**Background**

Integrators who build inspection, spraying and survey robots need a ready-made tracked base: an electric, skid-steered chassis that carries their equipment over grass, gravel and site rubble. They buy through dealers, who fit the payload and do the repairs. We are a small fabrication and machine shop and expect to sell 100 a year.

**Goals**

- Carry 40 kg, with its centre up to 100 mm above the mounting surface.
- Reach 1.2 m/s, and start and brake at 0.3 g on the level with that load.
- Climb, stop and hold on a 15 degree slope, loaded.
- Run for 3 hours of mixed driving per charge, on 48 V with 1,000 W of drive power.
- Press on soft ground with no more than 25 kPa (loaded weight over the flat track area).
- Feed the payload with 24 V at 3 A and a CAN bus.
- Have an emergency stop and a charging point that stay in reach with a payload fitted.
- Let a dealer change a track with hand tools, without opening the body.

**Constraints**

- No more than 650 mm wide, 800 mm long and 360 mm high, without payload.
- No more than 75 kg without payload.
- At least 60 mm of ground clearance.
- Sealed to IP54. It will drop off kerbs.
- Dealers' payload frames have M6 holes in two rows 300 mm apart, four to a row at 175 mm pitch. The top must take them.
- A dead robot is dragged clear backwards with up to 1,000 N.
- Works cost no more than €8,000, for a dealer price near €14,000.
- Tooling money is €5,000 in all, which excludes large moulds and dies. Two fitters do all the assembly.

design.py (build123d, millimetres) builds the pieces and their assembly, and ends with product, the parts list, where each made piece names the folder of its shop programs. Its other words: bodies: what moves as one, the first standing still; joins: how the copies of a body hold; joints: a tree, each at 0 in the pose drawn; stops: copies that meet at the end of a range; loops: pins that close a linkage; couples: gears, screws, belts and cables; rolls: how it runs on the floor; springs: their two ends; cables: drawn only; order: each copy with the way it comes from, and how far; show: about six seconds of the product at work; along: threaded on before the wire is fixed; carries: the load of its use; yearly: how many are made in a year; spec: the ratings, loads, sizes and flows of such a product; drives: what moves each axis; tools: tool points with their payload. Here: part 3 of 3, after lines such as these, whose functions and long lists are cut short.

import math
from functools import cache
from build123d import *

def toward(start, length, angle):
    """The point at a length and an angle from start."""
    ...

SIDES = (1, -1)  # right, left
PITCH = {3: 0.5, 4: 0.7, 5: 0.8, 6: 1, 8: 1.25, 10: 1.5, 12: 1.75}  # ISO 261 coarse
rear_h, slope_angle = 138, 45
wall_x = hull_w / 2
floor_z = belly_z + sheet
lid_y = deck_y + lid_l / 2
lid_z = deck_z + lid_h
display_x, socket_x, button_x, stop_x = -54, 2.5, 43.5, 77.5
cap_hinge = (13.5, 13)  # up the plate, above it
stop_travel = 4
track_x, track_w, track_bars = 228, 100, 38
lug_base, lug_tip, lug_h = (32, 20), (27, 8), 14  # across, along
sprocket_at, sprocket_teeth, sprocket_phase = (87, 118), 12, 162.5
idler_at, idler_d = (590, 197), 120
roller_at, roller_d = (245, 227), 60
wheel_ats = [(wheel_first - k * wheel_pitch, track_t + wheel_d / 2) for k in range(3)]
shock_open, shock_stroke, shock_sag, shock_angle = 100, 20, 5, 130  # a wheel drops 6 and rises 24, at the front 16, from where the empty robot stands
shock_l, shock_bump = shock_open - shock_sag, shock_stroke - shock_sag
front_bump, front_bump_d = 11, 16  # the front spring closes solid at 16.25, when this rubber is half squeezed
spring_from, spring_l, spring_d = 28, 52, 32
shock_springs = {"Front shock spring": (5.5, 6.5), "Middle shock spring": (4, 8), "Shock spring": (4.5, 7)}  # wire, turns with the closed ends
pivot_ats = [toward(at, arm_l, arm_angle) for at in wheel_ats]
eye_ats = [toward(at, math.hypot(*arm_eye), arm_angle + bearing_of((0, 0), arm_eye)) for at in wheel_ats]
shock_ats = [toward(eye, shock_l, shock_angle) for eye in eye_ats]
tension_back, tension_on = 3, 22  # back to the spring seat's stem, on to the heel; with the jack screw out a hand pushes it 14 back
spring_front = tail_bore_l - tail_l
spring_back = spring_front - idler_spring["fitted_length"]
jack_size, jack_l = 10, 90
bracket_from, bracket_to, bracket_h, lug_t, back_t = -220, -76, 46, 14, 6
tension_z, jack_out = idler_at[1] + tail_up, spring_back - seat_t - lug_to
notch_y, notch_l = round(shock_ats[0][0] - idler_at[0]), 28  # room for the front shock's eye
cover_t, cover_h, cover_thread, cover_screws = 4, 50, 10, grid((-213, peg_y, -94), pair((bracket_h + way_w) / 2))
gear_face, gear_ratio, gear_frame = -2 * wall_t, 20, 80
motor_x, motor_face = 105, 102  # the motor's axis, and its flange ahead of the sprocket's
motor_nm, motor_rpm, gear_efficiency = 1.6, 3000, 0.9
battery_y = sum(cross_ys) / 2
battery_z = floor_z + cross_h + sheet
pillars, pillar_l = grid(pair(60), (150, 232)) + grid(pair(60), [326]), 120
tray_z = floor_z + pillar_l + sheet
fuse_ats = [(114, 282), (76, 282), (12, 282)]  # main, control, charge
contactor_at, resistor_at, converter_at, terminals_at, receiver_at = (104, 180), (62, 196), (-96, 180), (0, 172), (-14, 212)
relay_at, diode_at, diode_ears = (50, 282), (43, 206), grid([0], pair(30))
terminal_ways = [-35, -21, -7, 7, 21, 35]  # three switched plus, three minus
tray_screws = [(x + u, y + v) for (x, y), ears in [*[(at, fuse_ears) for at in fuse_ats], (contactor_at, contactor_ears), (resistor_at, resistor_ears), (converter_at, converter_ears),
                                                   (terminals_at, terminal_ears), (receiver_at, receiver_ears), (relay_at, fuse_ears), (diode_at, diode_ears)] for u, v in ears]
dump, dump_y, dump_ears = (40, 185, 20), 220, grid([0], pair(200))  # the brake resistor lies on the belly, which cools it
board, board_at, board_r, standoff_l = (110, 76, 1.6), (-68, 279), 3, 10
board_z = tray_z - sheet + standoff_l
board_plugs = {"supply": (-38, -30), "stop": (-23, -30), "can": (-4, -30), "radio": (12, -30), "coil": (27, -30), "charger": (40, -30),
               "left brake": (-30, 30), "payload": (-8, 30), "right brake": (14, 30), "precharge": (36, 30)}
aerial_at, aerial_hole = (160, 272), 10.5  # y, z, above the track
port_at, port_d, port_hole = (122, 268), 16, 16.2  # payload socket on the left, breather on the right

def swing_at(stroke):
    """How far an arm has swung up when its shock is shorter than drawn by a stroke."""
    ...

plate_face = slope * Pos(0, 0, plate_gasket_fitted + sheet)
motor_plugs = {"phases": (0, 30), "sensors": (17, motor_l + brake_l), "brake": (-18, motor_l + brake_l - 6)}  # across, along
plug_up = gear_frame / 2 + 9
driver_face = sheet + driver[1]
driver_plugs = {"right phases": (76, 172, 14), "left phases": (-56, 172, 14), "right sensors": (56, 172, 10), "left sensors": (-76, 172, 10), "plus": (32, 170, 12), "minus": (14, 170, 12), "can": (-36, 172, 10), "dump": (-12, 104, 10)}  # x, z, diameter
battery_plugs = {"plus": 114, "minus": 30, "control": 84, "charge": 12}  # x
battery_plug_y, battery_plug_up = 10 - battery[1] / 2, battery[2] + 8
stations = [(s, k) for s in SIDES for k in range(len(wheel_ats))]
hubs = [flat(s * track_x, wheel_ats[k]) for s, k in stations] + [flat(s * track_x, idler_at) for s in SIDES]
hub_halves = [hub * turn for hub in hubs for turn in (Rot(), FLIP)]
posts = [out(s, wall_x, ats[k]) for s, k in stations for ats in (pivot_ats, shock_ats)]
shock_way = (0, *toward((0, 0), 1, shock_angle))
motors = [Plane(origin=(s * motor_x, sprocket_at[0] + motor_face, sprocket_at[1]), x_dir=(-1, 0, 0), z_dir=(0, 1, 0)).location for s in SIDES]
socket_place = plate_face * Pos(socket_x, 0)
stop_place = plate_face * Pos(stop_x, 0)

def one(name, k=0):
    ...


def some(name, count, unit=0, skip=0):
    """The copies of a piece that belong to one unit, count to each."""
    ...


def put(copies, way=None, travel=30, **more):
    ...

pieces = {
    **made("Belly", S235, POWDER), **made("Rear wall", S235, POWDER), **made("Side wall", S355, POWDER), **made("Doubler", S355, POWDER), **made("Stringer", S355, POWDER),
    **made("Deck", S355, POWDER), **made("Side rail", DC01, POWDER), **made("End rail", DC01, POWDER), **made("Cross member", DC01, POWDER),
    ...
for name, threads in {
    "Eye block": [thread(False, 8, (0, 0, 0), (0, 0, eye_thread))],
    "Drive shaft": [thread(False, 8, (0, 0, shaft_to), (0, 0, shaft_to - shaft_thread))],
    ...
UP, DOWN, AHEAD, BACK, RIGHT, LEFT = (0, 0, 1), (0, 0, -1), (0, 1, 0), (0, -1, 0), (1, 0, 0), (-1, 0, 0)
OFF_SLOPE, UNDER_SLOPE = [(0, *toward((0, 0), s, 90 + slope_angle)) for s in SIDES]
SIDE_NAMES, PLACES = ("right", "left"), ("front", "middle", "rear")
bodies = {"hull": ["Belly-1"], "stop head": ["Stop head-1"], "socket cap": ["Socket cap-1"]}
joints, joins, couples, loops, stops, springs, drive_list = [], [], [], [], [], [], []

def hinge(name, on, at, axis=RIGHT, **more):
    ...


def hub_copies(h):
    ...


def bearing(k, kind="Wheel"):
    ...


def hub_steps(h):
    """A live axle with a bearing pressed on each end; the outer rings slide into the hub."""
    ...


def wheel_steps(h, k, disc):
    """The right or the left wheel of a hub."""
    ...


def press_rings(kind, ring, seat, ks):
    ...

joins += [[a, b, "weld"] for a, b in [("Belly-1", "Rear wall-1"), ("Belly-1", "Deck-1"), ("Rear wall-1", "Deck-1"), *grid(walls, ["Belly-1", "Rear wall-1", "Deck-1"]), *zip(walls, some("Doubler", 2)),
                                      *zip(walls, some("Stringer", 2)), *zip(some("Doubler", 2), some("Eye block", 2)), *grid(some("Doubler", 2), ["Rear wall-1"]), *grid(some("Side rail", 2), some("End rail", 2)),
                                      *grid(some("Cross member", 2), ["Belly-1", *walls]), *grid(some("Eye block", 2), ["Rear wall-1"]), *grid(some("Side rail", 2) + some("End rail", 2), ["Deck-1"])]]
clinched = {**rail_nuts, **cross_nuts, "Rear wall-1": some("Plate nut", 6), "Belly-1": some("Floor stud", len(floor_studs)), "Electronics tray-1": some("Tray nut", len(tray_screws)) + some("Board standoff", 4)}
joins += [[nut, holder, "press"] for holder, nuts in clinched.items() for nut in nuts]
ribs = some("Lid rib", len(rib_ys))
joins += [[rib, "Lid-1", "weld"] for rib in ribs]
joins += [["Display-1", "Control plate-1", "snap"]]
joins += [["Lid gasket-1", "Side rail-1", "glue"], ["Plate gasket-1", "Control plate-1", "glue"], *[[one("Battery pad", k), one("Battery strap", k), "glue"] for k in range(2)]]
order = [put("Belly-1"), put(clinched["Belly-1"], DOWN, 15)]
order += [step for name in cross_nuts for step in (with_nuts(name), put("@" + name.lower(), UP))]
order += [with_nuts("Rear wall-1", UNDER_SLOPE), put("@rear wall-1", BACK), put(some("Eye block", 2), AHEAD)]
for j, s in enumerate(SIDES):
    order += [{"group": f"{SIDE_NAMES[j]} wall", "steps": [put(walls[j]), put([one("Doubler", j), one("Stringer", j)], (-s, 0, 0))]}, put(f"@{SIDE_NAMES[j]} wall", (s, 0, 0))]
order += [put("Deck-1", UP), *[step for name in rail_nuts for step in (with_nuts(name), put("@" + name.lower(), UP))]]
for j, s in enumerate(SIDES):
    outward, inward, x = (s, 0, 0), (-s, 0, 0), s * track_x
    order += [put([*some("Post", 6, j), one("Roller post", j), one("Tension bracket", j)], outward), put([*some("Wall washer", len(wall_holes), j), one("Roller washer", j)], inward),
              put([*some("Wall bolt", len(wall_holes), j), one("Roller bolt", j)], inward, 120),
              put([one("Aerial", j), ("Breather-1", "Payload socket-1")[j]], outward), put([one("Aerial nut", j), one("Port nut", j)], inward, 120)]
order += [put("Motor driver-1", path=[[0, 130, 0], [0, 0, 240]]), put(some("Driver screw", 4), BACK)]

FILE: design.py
for j, s in enumerate(SIDES):
    side, outward, inward, x = SIDE_NAMES[j], (s, 0, 0), (-s, 0, 0), s * track_x
    sprocket, rotor, track, halves = f"{side} sprocket", f"{side} rotor", one("Track", j), some("Sprocket half", 2, j)
    motor = [one(name, j) for name in ("Motor", "Motor rotor", "Motor brake", "Motor encoder")]
    gearbox = [one(name, j) for name in ("Gearbox", "Gearbox output", "Gearbox input")]
    shaft, housing, washers, bolts = one("Drive shaft", j), one("Bearing housing", j), some("Sprocket washer", 12, j), some("Sprocket bolt", 12, j)
    outer, inner, after_track = j, 1 - j, []

    def follows_track(name, copy, half=0):
        couples.append({"follows": name, "drive": sprocket, "between": [copy, halves[half]], "belt": track})

    # drive
    bodies[sprocket] = [shaft, *halves, *washers, *bolts, *some("Drive bearing inner", 2, j),
                        *[one(name, j) for name in ("Gearbox output", "Gearbox key", "Hub key", "Seal sleeve", "Sprocket hub", "Shaft cap", "Shaft screw")]]
    bodies[rotor] = [motor[1], gearbox[2]]
    hinge(sprocket, "hull", (x, *sprocket_at), LEFT)
    hinge(rotor, "hull", (s * motor_x, sprocket_at[0] + motor_face, sprocket_at[1]), AHEAD)
    couples.append({"follows": rotor, "drive": sprocket, "ratio": s * gear_ratio, "between": [gearbox[2], gearbox[1]], "unit": True})
    rated = round(motor_nm * gear_ratio * gear_efficiency)
    drive_list.append({"joint": sprocket, "by": motor[:2], "rated": rated, "peak": 2 * rated, "speed": motor_rpm / gear_ratio * 6, "brake": True})
    press_rings("Drive", "inner", shaft, (2 * j, 2 * j + 1))
    joins.append([one("Lip seal", j), housing, "press"])
    order += [
        {"group": f"{side} gearmotor", "steps": [put(gearbox), put(motor, AHEAD, 45), put(some("Motor screw", 4, j), AHEAD, 170)]},
        put(f"@{side} gearmotor", path=[[-s * 22, 0, 0], [0, 4, 0], [0, 0, 30], [-s * 12, 66, 0], [0, 0, 230]]), put(some("Holding screw", 2, j), outward),
        {"group": f"{side} shaft", "steps": [put(shaft), put(bearing(2 * j, "Drive"), inward, 80), put(bearing(2 * j + 1, "Drive"), outward, 70)]},
        {"group": f"{side} housing", "steps": [
            put(housing), put(f"@{side} shaft", inward, 100), put(one("Circlip", j), inward, 60), put(one("Lip seal", j), outward, 50), put(one("Seal sleeve", j), outward, 50),
            put(one("Flange O ring", j), inward, 60), put([one("Gearbox key", j), one("Hub key", j)], (0, *toward((0, 0), 1, sprocket_phase)), 10)]},
        put(f"@{side} housing", outward, 70), put(some("Flange screw", 4, j), outward, 40),
        {"group": sprocket, "steps": [put(one("Sprocket hub", j)), put(halves[1], inward, 40), put(washers[6:], inward), put(bolts[6:], inward, 50)]},
        put(f"@{sprocket}", outward, 80), put(one("Shaft cap", j), outward), put(one("Shaft screw", j), outward)]
    after_track += [put(halves[0], outward, 60), put(washers[:6], outward), put(bolts[:6], outward, 50)]

    # idler and tensioner
    idler, tensioner, jack, h = f"{side} idler", f"{side} tensioner", f"{side} jack screw", len(stations) + j
    carrier, discs, sleeves, liners = one("Idler carrier", j), some("Idler wheel", 2, j), some("Idler sleeve", 2, j), some("Guide liner", 2, j)
    spring, seat = one("Idler spring", j), one("Spring seat", j)
    bodies[tensioner] = [carrier, spring, *some("Wheel bearing outer", 2, h)]
    bodies[idler] = [*hub_copies(h), *discs, *sleeves]
    bodies[jack] = [one("Jack screw", j), seat]  # the spring holds the seat on the screw's tip, back as far as the lug
    joints += [{"name": tensioner, "type": "slide", "on": "hull", "moves": tensioner, "at": [x, idler_at[0] + notch_y, tension_z], "axis": list(AHEAD), "range": [-tension_back, tension_on]},
               {"name": jack, "type": "screw", "on": "hull", "moves": jack, "at": [x, idler_at[0] + bracket_from, tension_z], "axis": list(AHEAD), "pitch": PITCH[jack_size],
                "range": [travel / PITCH[jack_size] * 360 for travel in (-jack_out, tension_back)], "holds_by": [one("Jack nut", j), one("Jack screw", j)]}]
    stops += [{"joint": tensioner, "at": -tension_back, "between": [carrier, seat]}, {"joint": tensioner, "at": tension_on, "between": [carrier, liners[0]]}]
    springs.append({"copy": spring, "from": [jack, [x, idler_at[0] + spring_back, tension_z]], "to": [tensioner, [x, idler_at[0] + spring_front, tension_z]]})
    hinge(idler, tensioner, (x, *idler_at), LEFT)
    follows_track(idler, discs[0])
    press_rings("Wheel", "inner", one("Axle", h), (2 * h, 2 * h + 1))
    joins += [[sleeve, disc, "press"] for sleeve, disc in zip(sleeves, discs)]
    order += [{"group": disc.lower(), "steps": [put(disc), put(sleeve, way, 40)]} for disc, sleeve, way in zip(discs, sleeves, (LEFT, RIGHT))]
    order += [{"group": idler, "steps": [put(carrier), *hub_steps(h), *wheel_steps(h, inner, discs[inner]), put(spring, BACK, 130), put(seat, BACK, 130)]},
              put(liners[0], outward, 50), put(f"@{idler}", outward, 100), put(liners[1], outward), put(one("Guide cover", j), outward), put(some("Cover screw", len(cover_screws), j), outward),
              put(one("Skid", j), UP), put(some("Skid screw", 2, j), UP)]
    after_track += wheel_steps(h, outer, discs[outer])

    # swing arms, shocks and road wheels
    for k, (place, spring) in enumerate(zip(PLACES, shock_springs)):
        i = 3 * j + k
        arm, wheel, shock, stroke = [f"{side} {place} {part}" for part in ("arm", "wheel", "shock", "stroke")]
        bump, rubber = (shock_bump, one("Bump stop", 2 * j + k - 1)) if k else (front_bump, one("Front bump stop", j))
        unit = [one("Shock body", i), one("Shock rod", i), rubber, one("Rebound stop", i), one(spring, j)]
        discs, tyres, bushes = some("Road wheel", 2, i), some("Tyre", 2, i), [*some("Pivot bush", 2, i), one("Eye bush", i)]
        bodies[arm] = [one("Swing arm", i), *bushes, *some("Wheel bearing outer", 2, i), one("Shock pin", i), one("Pin clip", i)]
        bodies[wheel] = [*hub_copies(i), *discs, *tyres]
        bodies[shock], bodies[stroke] = [unit[0], unit[4]], unit[1:4]
        hinge(arm, "hull", (x, *pivot_ats[k]), LEFT, range=[swing_at(-shock_sag), swing_at(bump)], holds_by="load")
        hinge(wheel, arm, (x, *wheel_ats[k]), LEFT)
        hinge(shock, "hull", (x, *shock_ats[k]))
        joints.append({"name": stroke, "type": "slide", "on": shock, "moves": stroke, "at": [x, *eye_ats[k]], "axis": list(shock_way), "range": [-shock_sag, bump]})
        loops.append({"between": [stroke, arm], "at": [x, *eye_ats[k]], "axis": list(RIGHT)})
        stops += [{"joint": arm, "at": swing_at(-shock_sag), "between": [unit[3], unit[0]]}, {"joint": arm, "at": swing_at(bump), "between": [unit[2], unit[0]]}]
        springs.append({"copy": unit[4], "from": [stroke, [x, *toward(eye_ats[k], spring_from, shock_angle)]], "to": [shock, [x, *toward(eye_ats[k], spring_from + spring_l, shock_angle)]]})
        follows_track(wheel, tyres[0])
        press_rings("Wheel", "inner", one("Axle", i), (2 * i, 2 * i + 1))
        joins += [[b, one("Swing arm", i), "press"] for b in bushes] + [[tyre, disc, "overmould"] for tyre, disc in zip(tyres, discs)]
        order += [{"group": disc.lower(), "steps": [put(disc), put(tyre, in_place="poured")]} for disc, tyre in zip(discs, tyres)]
        order += [{"group": arm, "steps": [put(one("Swing arm", i)), put(bushes[0], RIGHT), put(bushes[1], LEFT), put(bushes[2], RIGHT), *hub_steps(i), put(unit, shock_way), put(one("Shock pin", i), inward),
                                           put(one("Pin clip", i), BACK, 12), *wheel_steps(i, inner, discs[inner])]},
                  put(f"@{arm}", outward, 100), put(some("Post washer", 2, i), outward), put(some("Post screw", 2, i), outward)]
        after_track += wheel_steps(i, outer, discs[outer])

    # return roller
    roller, r = f"{side} roller", 2 * j
    bodies[roller] = [one("Return roller", j), *some("Roller bearing outer", 2, j)]
    hinge(roller, "hull", (x, *roller_at), LEFT)
    follows_track(roller, one("Return roller", j), 1)
    press_rings("Roller", "outer", one("Return roller", j), (r, r + 1))

    # With the jack screw out and the idler pushed back, the track slides onto the inner wheels with 20 to spare; its upper run is lifted over the roller, and the outer wheels shut its lugs in.
    order += [put(track, outward, 110),
              {"group": roller, "steps": [put(one("Return roller", j)), put(bearing(r, "Roller"), inward), put(one("Roller spacer", j), outward, 90), put(bearing(r + 1, "Roller"), outward)]},
              put(f"@{roller}", outward, 100, aside={track: [0, 0, lug_h + 2]}), put(one("Hub cap", len(hub_halves) + j), outward), put(one("Hub screw", len(hub_halves) + j), outward), *after_track,
              {"group": jack, "steps": [put(one("Jack screw", j)), put(one("Jack nut", j), AHEAD, jack_l)]}, put(f"@{jack}", path=[[0, -70, 0], [0, 0, -5], [s * 100, 0, 0]])]

# Every screw that passes the hull's skin goes in with thread sealant; collars and brackets get a bead round their edge once they are tight.
locked = [("Hub screw", "Axle", len(hubs), 2), ("Post screw", "Post", len(posts), 1), ("Shaft screw", "Drive shaft", 2, 1)]
joins += [[screw, one(holder, k), "glue"] for name, holder, count, per in locked for k in range(count) for screw in some(name, per, k)]
joins += [[one("Hub screw", len(hub_halves) + j), one("Roller post", j), "glue"] for j in range(len(SIDES))]
hinge("socket cap", "hull", (socket_place * Pos(0, *cap_hinge)).position, LEFT, range=[0, 90], holds_by=["Socket cap-1", "Charging socket-1"])
joints.append({"name": "stop head", "type": "slide", "on": "hull", "moves": "stop head", "at": list(stop_place.position), "axis": list(UNDER_SLOPE), "range": [0, stop_travel], "holds_by": ["Stop head-1", "Stop switch-1"]})
devices = ["Main fuse-1", "Control fuse-1", "Charge fuse-1", "Contactor-1", "Precharge resistor-1", "Safety relay-1", "Charge diode-1", "Converter-1", "Terminal block-1", "Receiver-1"]
order += [
    put("Battery tray-1", UP, 240), put("Battery-1", UP, 240),
    *[{"group": f"strap {k + 1}", "steps": [put(one("Battery strap", k)), put(one("Battery pad", k), DOWN, 140)]} for k in range(2)],
    put("@strap 1", UP, 240), put("@strap 2", UP, 240), put(some("Strap screw", 4), UP),
    put("Brake resistor-1", UP, 240), put(some("Resistor nut", 2), UP), put(some("Pillar", len(pillars)), UP, 240),
    {"group": "electrics", "steps": [put("Electronics tray-1"), put(clinched["Electronics tray-1"], DOWN, 15), put(devices, UP), put(some("Device screw", len(tray_screws)), UP),
                                     put("Controller board-1", UP), put(some("Board screw", 4), UP)]},
    put("@electrics", UP, 140), put(some("Tray screw", len(pillars)), UP),
    {"group": "controls", "steps": [
        put("Control plate-1"), put("Plate gasket-1", UNDER_SLOPE), put(some("Plate spacer", 6), UNDER_SLOPE), put("Display-1", OFF_SLOPE), put(["Charging socket-1", "Socket cap-1"], OFF_SLOPE), put(some("Socket screw", 2), OFF_SLOPE),
        put(some("Socket nut", 2), UNDER_SLOPE), put("Power button-1", OFF_SLOPE, 40), put("Button nut-1", UNDER_SLOPE), put(["Stop switch-1", "Stop head-1"], OFF_SLOPE), put("Stop contacts-1", UNDER_SLOPE)]},
    put("@controls", OFF_SLOPE, 60), put(some("Plate screw", 6), OFF_SLOPE), put(some("Eye bolt", 2), BACK),
    {"group": "lid", "steps": [put("Lid-1"), put(ribs, DOWN)]}, put("Lid gasket-1", UP), put(some("Lid spacer", 10), UP), put("@lid", UP), put(some("Lid washer", 10), UP), put(some("Lid screw", 10), UP)]


def lead(d, colour, *way):
    """A cable in the hull, along straight runs with bends of three and a half diameters."""
    points = [Vector(p) for p in way]
    runs = [(b - a).normalized() for a, b in zip(points, points[1:])]
    through = [(points[0], runs[0])]
    for p, u, v in zip(points[1:], runs, runs[1:]):
        back = 3.5 * d * math.tan(math.radians(u.get_angle(v) / 2))
        through += [(p - u * back, u), (p + v * back, v)]
    return {"d": d, "finish": f"{colour} rubber", "through": [["hull", list(p), list(u)] for p, u in [*through, (points[-1], runs[-1])]]}


def on_tray(at, x, y, z):
    return (at[0] + x, at[1] + y, tray_z + z)


def leaves(port, way, length):
    """A port and the first corner, straight out from it."""
    return [tuple(port), tuple(Vector(port) + Vector(way) * length)]


def rises(port, z):
    return [port, (*port[:2], z)]


def from_battery(name, length=28):
    return leaves((battery_plugs[name], battery_y + battery_plug_y, battery_z + battery_plug_up), BACK, length)


def from_fuse(k, s, length=18):
    return leaves(on_tray(fuse_ats[k], 0, s * 32, 14), (0, s, 0), length)


def from_terminal(k, s, length):
    return leaves(on_tray(terminals_at, terminal_ways[k], s * 12, 10), (0, s, 0), length)


def over_terminal(k, z):
    return rises(on_tray(terminals_at, terminal_ways[k], 0, 18), z)


def from_driver(name, length):
    return leaves((driver_plugs[name][0], driver_face + 8, driver_plugs[name][1]), AHEAD, length)


def from_plate(x, depth, length):
    return leaves((plate_face * Pos(x, 0, -depth)).position, UNDER_SLOPE, length)


def from_motor(j, name, way, length):
    return leaves((motors[j] * Pos(motor_plugs[name][0], plug_up, motor_plugs[name][1])).position, way, length)


def over_board(name, z, pin=0):
    return rises((board_at[0] + board_plugs[name][0] + pin, board_at[1] + board_plugs[name][1], board_z + board[2]), z)


def to_aerial(s, z):
    return [(s * 60, aerial_at[0], z), (s * 120, *aerial_at), (s * (wall_x - 12), *aerial_at)]


# Rails
#   48 V traction, 26 A rated and 52 A for seconds, fused at 40 A: battery, main fuse, contactor, motor driver (6 mm2). The return runs through the terminal block.
#     Above 56 V the driver's chopper puts what the motors give back into the brake resistor, 310 W, whether or not the battery takes it.
#   48 V control, 5 A: battery, control fuse, power button, terminal block; it feeds display and converter (1 mm2).
#     It precharges the driver through a relay and a diode on the board and the precharge resistor, for one second before the contactor closes.
#   54.6 V charge, 10 A, fused at 15 A: socket, charge diode, charge fuse, battery (2.5 mm2). The diode keeps the pins dead; the plug grounds the third, and the board bars driving.
#   24 V, 5 A: converter, controller board. Fused at 2 A for board, coils, safety relay and the driver's logic; an electronic fuse on the board trips at 3.2 A for the payload socket.
#     The board makes 5 V for the receiver and 3.3 V for itself.
#   24 V coils, 1.2 A: through the safety relay's delayed contact.
# Stop
#   The button's two contacts go to the safety relay. Its instant contact makes the driver brake at 0.3 g, as a lost radio link does. Half a second later
#   it drops contactor, precharge relay, brakes and the driver's enable input. It resets only if the contactor's mirror contact has closed.
# Loads and inputs
#   Right and left motor, 13 A rated and 26 A peak: the driver's two channels, by the phase cables (3 x 2.5 mm2).
#   Hall sensors and encoders: the driver's sensor inputs, by the sensor cables.
#   Contactor coil 0.2 A and brakes 0.45 A each: a MOSFET each on the board, by the coil and brake cables; the coil cable also brings the mirror contact.
#   Driver commands, logic supply, enable and quick stop: the board's driver plug. Payload: 24 V and CAN, from the board to the socket in the left wall.
#   Receiver: the board's SBUS input; its two aerials by coaxial leads.
cables = [
    lead(6, "red", *from_battery("plus"), *from_fuse(0, 1)[::-1]),
    lead(6, "red", *from_fuse(0, -1, 12), *leaves(on_tray(contactor_at, 10, 13, 53), AHEAD, 15)[::-1]),
    lead(6, "red", *leaves(on_tray(contactor_at, -10, -13, 53), BACK, 27), *from_driver("plus", 24)[::-1]),
    lead(6, "black", *from_battery("minus"), *over_terminal(5, 242)[::-1]),
    lead(6, "black", *from_terminal(5, -1, 40), *from_driver("minus", 28)[::-1]),
    lead(5, "white", *from_driver("dump", 22), *leaves((driver_plugs["dump"][0], dump_y - dump[1] / 2 - 4, floor_z + dump[2] / 2 + 2), BACK, 22)[::-1]),
    lead(3, "red", *from_battery("control"), *from_fuse(1, 1)[::-1]),
    lead(3, "red", *from_fuse(1, -1, 12), (76, 222, 238), (76, 150, 238), (47, 100, 222), *from_plate(button_x + 3.5, 28, 17)[::-1]),
    lead(3, "orange", *from_plate(button_x - 3.5, 28, 17), (40, 92, 222), *from_terminal(2, -1, 25)[::-1]),
    lead(3, "orange", *from_plate(display_x - 4, 19, 26), (-58, 100, 222), *from_terminal(0, -1, 25)[::-1]),
    lead(3, "black", *from_plate(display_x + 4, 19, 14), (-50, 85, 231), (7, 140, 236), *over_terminal(3, 236)[::-1]),
    lead(4, "red", *from_plate(socket_x - 3.5, 18, 12), (-1, 80, 233), (14, 120, 252), (43, 165, 252), *rises(on_tray(diode_at, 0, -5, 20), 252)[::-1]),
    lead(4, "red", *rises(on_tray(diode_at, 0, 5, 20), 250), (12, 226, 250), *from_fuse(2, -1, 24)[::-1]),
    lead(4, "black", *from_plate(socket_x + 3.5, 18, 54), *from_terminal(4, -1, 35)[::-1]),
    lead(2, "white", *leaves((socket_place * Pos(0, 4, -18)).position, UNDER_SLOPE, 6), (2.5, 85, 244), (-28, 140, 250), *over_board("charger", 250)[::-1]),
    lead(4, "red", *from_battery("charge"), *from_fuse(2, 1)[::-1]),
    lead(3, "orange", *from_terminal(0, 1, 14), on_tray(converter_at, 33, 18, 14)),
    lead(3, "black", *over_terminal(4, 228), (0, 190, 228), (-34, 190, 228), *leaves(on_tray(converter_at, 33, 10, 14), RIGHT, 13)[::-1]),
    lead(3, "orange", *over_terminal(2, 256), *over_board("precharge", 256, -2)[::-1]),
    lead(3, "orange", *over_board("precharge", 264, 2), *rises(on_tray(resistor_at, 0, 14, 20), 264)[::-1]),
    lead(3, "orange", *rises(on_tray(resistor_at, 0, -14, 20), 272), *rises(on_tray(contactor_at, -10, 0, 58), 272)[::-1]),
    lead(4, "grey", *rises(on_tray(converter_at, 0, 22, 35), 252), *over_board("supply", 252)[::-1]),
    lead(4, "yellow", *leaves((stop_place * Pos(0, 14, -34)).position, (0, *toward((0, 0), 1, slope_angle)), 40), (50, 150, 280), *rises(on_tray(relay_at, 0, -20, 58), 280)[::-1]),
    lead(5, "yellow", *rises(on_tray(relay_at, 0, 20, 58), 280), *over_board("stop", 280)[::-1]),
    lead(5, "blue", *from_driver("can", 22), (-72, 105, 205), (-72, 125, 245), *over_board("can", 245)[::-1]),
    lead(4, "grey", *rises(on_tray(receiver_at, -14, 0, 20), 236), *over_board("radio", 236)[::-1]),
    lead(4, "grey", *leaves(on_tray(contactor_at, -10, 23, 30), AHEAD, 29), (60, 236, 229), (-20, 230, 229), *over_board("coil", 229)[::-1]),
    lead(5, "grey", *over_board("payload", 268), (-118, 240, 262), (-118, port_at[0], 262), (18 - wall_x, *port_at)),
    lead(3, "black", *rises(on_tray(receiver_at, 4, 0, 20), 272), *to_aerial(-1, 272)),
    lead(3, "black", *rises(on_tray(receiver_at, 16, 0, 20), 266), *to_aerial(1, 266)),
    lead(4, "grey", *from_motor(0, "brake", AHEAD, 44), (-54, 353, 167), (-54, 353, 234), *over_board("right brake", 234)[::-1]),
    lead(4, "grey", *from_motor(1, "brake", AHEAD, 44), (-98, 353, 234), *over_board("left brake", 234)[::-1]),
    *[lead(8, "orange", *from_motor(j, "phases", BACK, 60), *from_driver(f"{side} phases", 37)[::-1]) for j, side in enumerate(SIDE_NAMES)],
    *[lead(5, "green", *from_motor(j, "sensors", BACK, 160), *from_driver(f"{side} sensors", 32)[::-1]) for j, side in enumerate(SIDE_NAMES)],
]

product = {
    "name": "Medium tracked robot chassis",
    "yearly": 100,
    "pieces": pieces,
    "bodies": bodies,
    "joins": joins,
    "joints": joints,
    "stops": stops,
    "loops": loops,
    "couples": couples,
    "springs": springs,
    "drives": drive_list,
    # The payload bolts on under the lid screws. With its centre 100 above the lid the robot may take slopes of 15 degrees, and starts and brakes at 0.3 g on the level.
    "tools": [{"on": "Lid-1", "at": [0, lid_y, lid_z], "payload_kg": 40}],
    "carries": [{"on": ["Lid-1"], "newtons": 400}],
    "rolls": {"along": list(AHEAD), "wheels": [["right sprocket", "Track-1"], ["left sprocket", "Track-2"]], "driven_by": "right sprocket"},
    "cables": cables,
    "order": order,
    "show": [
        {"move": {"right sprocket": 360, "left sprocket": 360}, "seconds": 1.5},
        *[{"move": {"right sprocket": 450 + 90 * k, "left sprocket": 450 + 90 * k, **{f"{side} {place} arm": 16 * (m == k) for side in SIDE_NAMES for m, place in enumerate(PLACES)}}, "seconds": 0.6} for k in range(4)],
        {"move": {"right sprocket": 1080, "left sprocket": 360}, "seconds": 1.5},
        {"move": {"stop head": stop_travel}, "seconds": 0.5}],
    "spec": {"grams": 60000, "size": [556, 705, 321], "volts": 48, "watts": 1000, "ip": 54, "run_hours": 3},
}
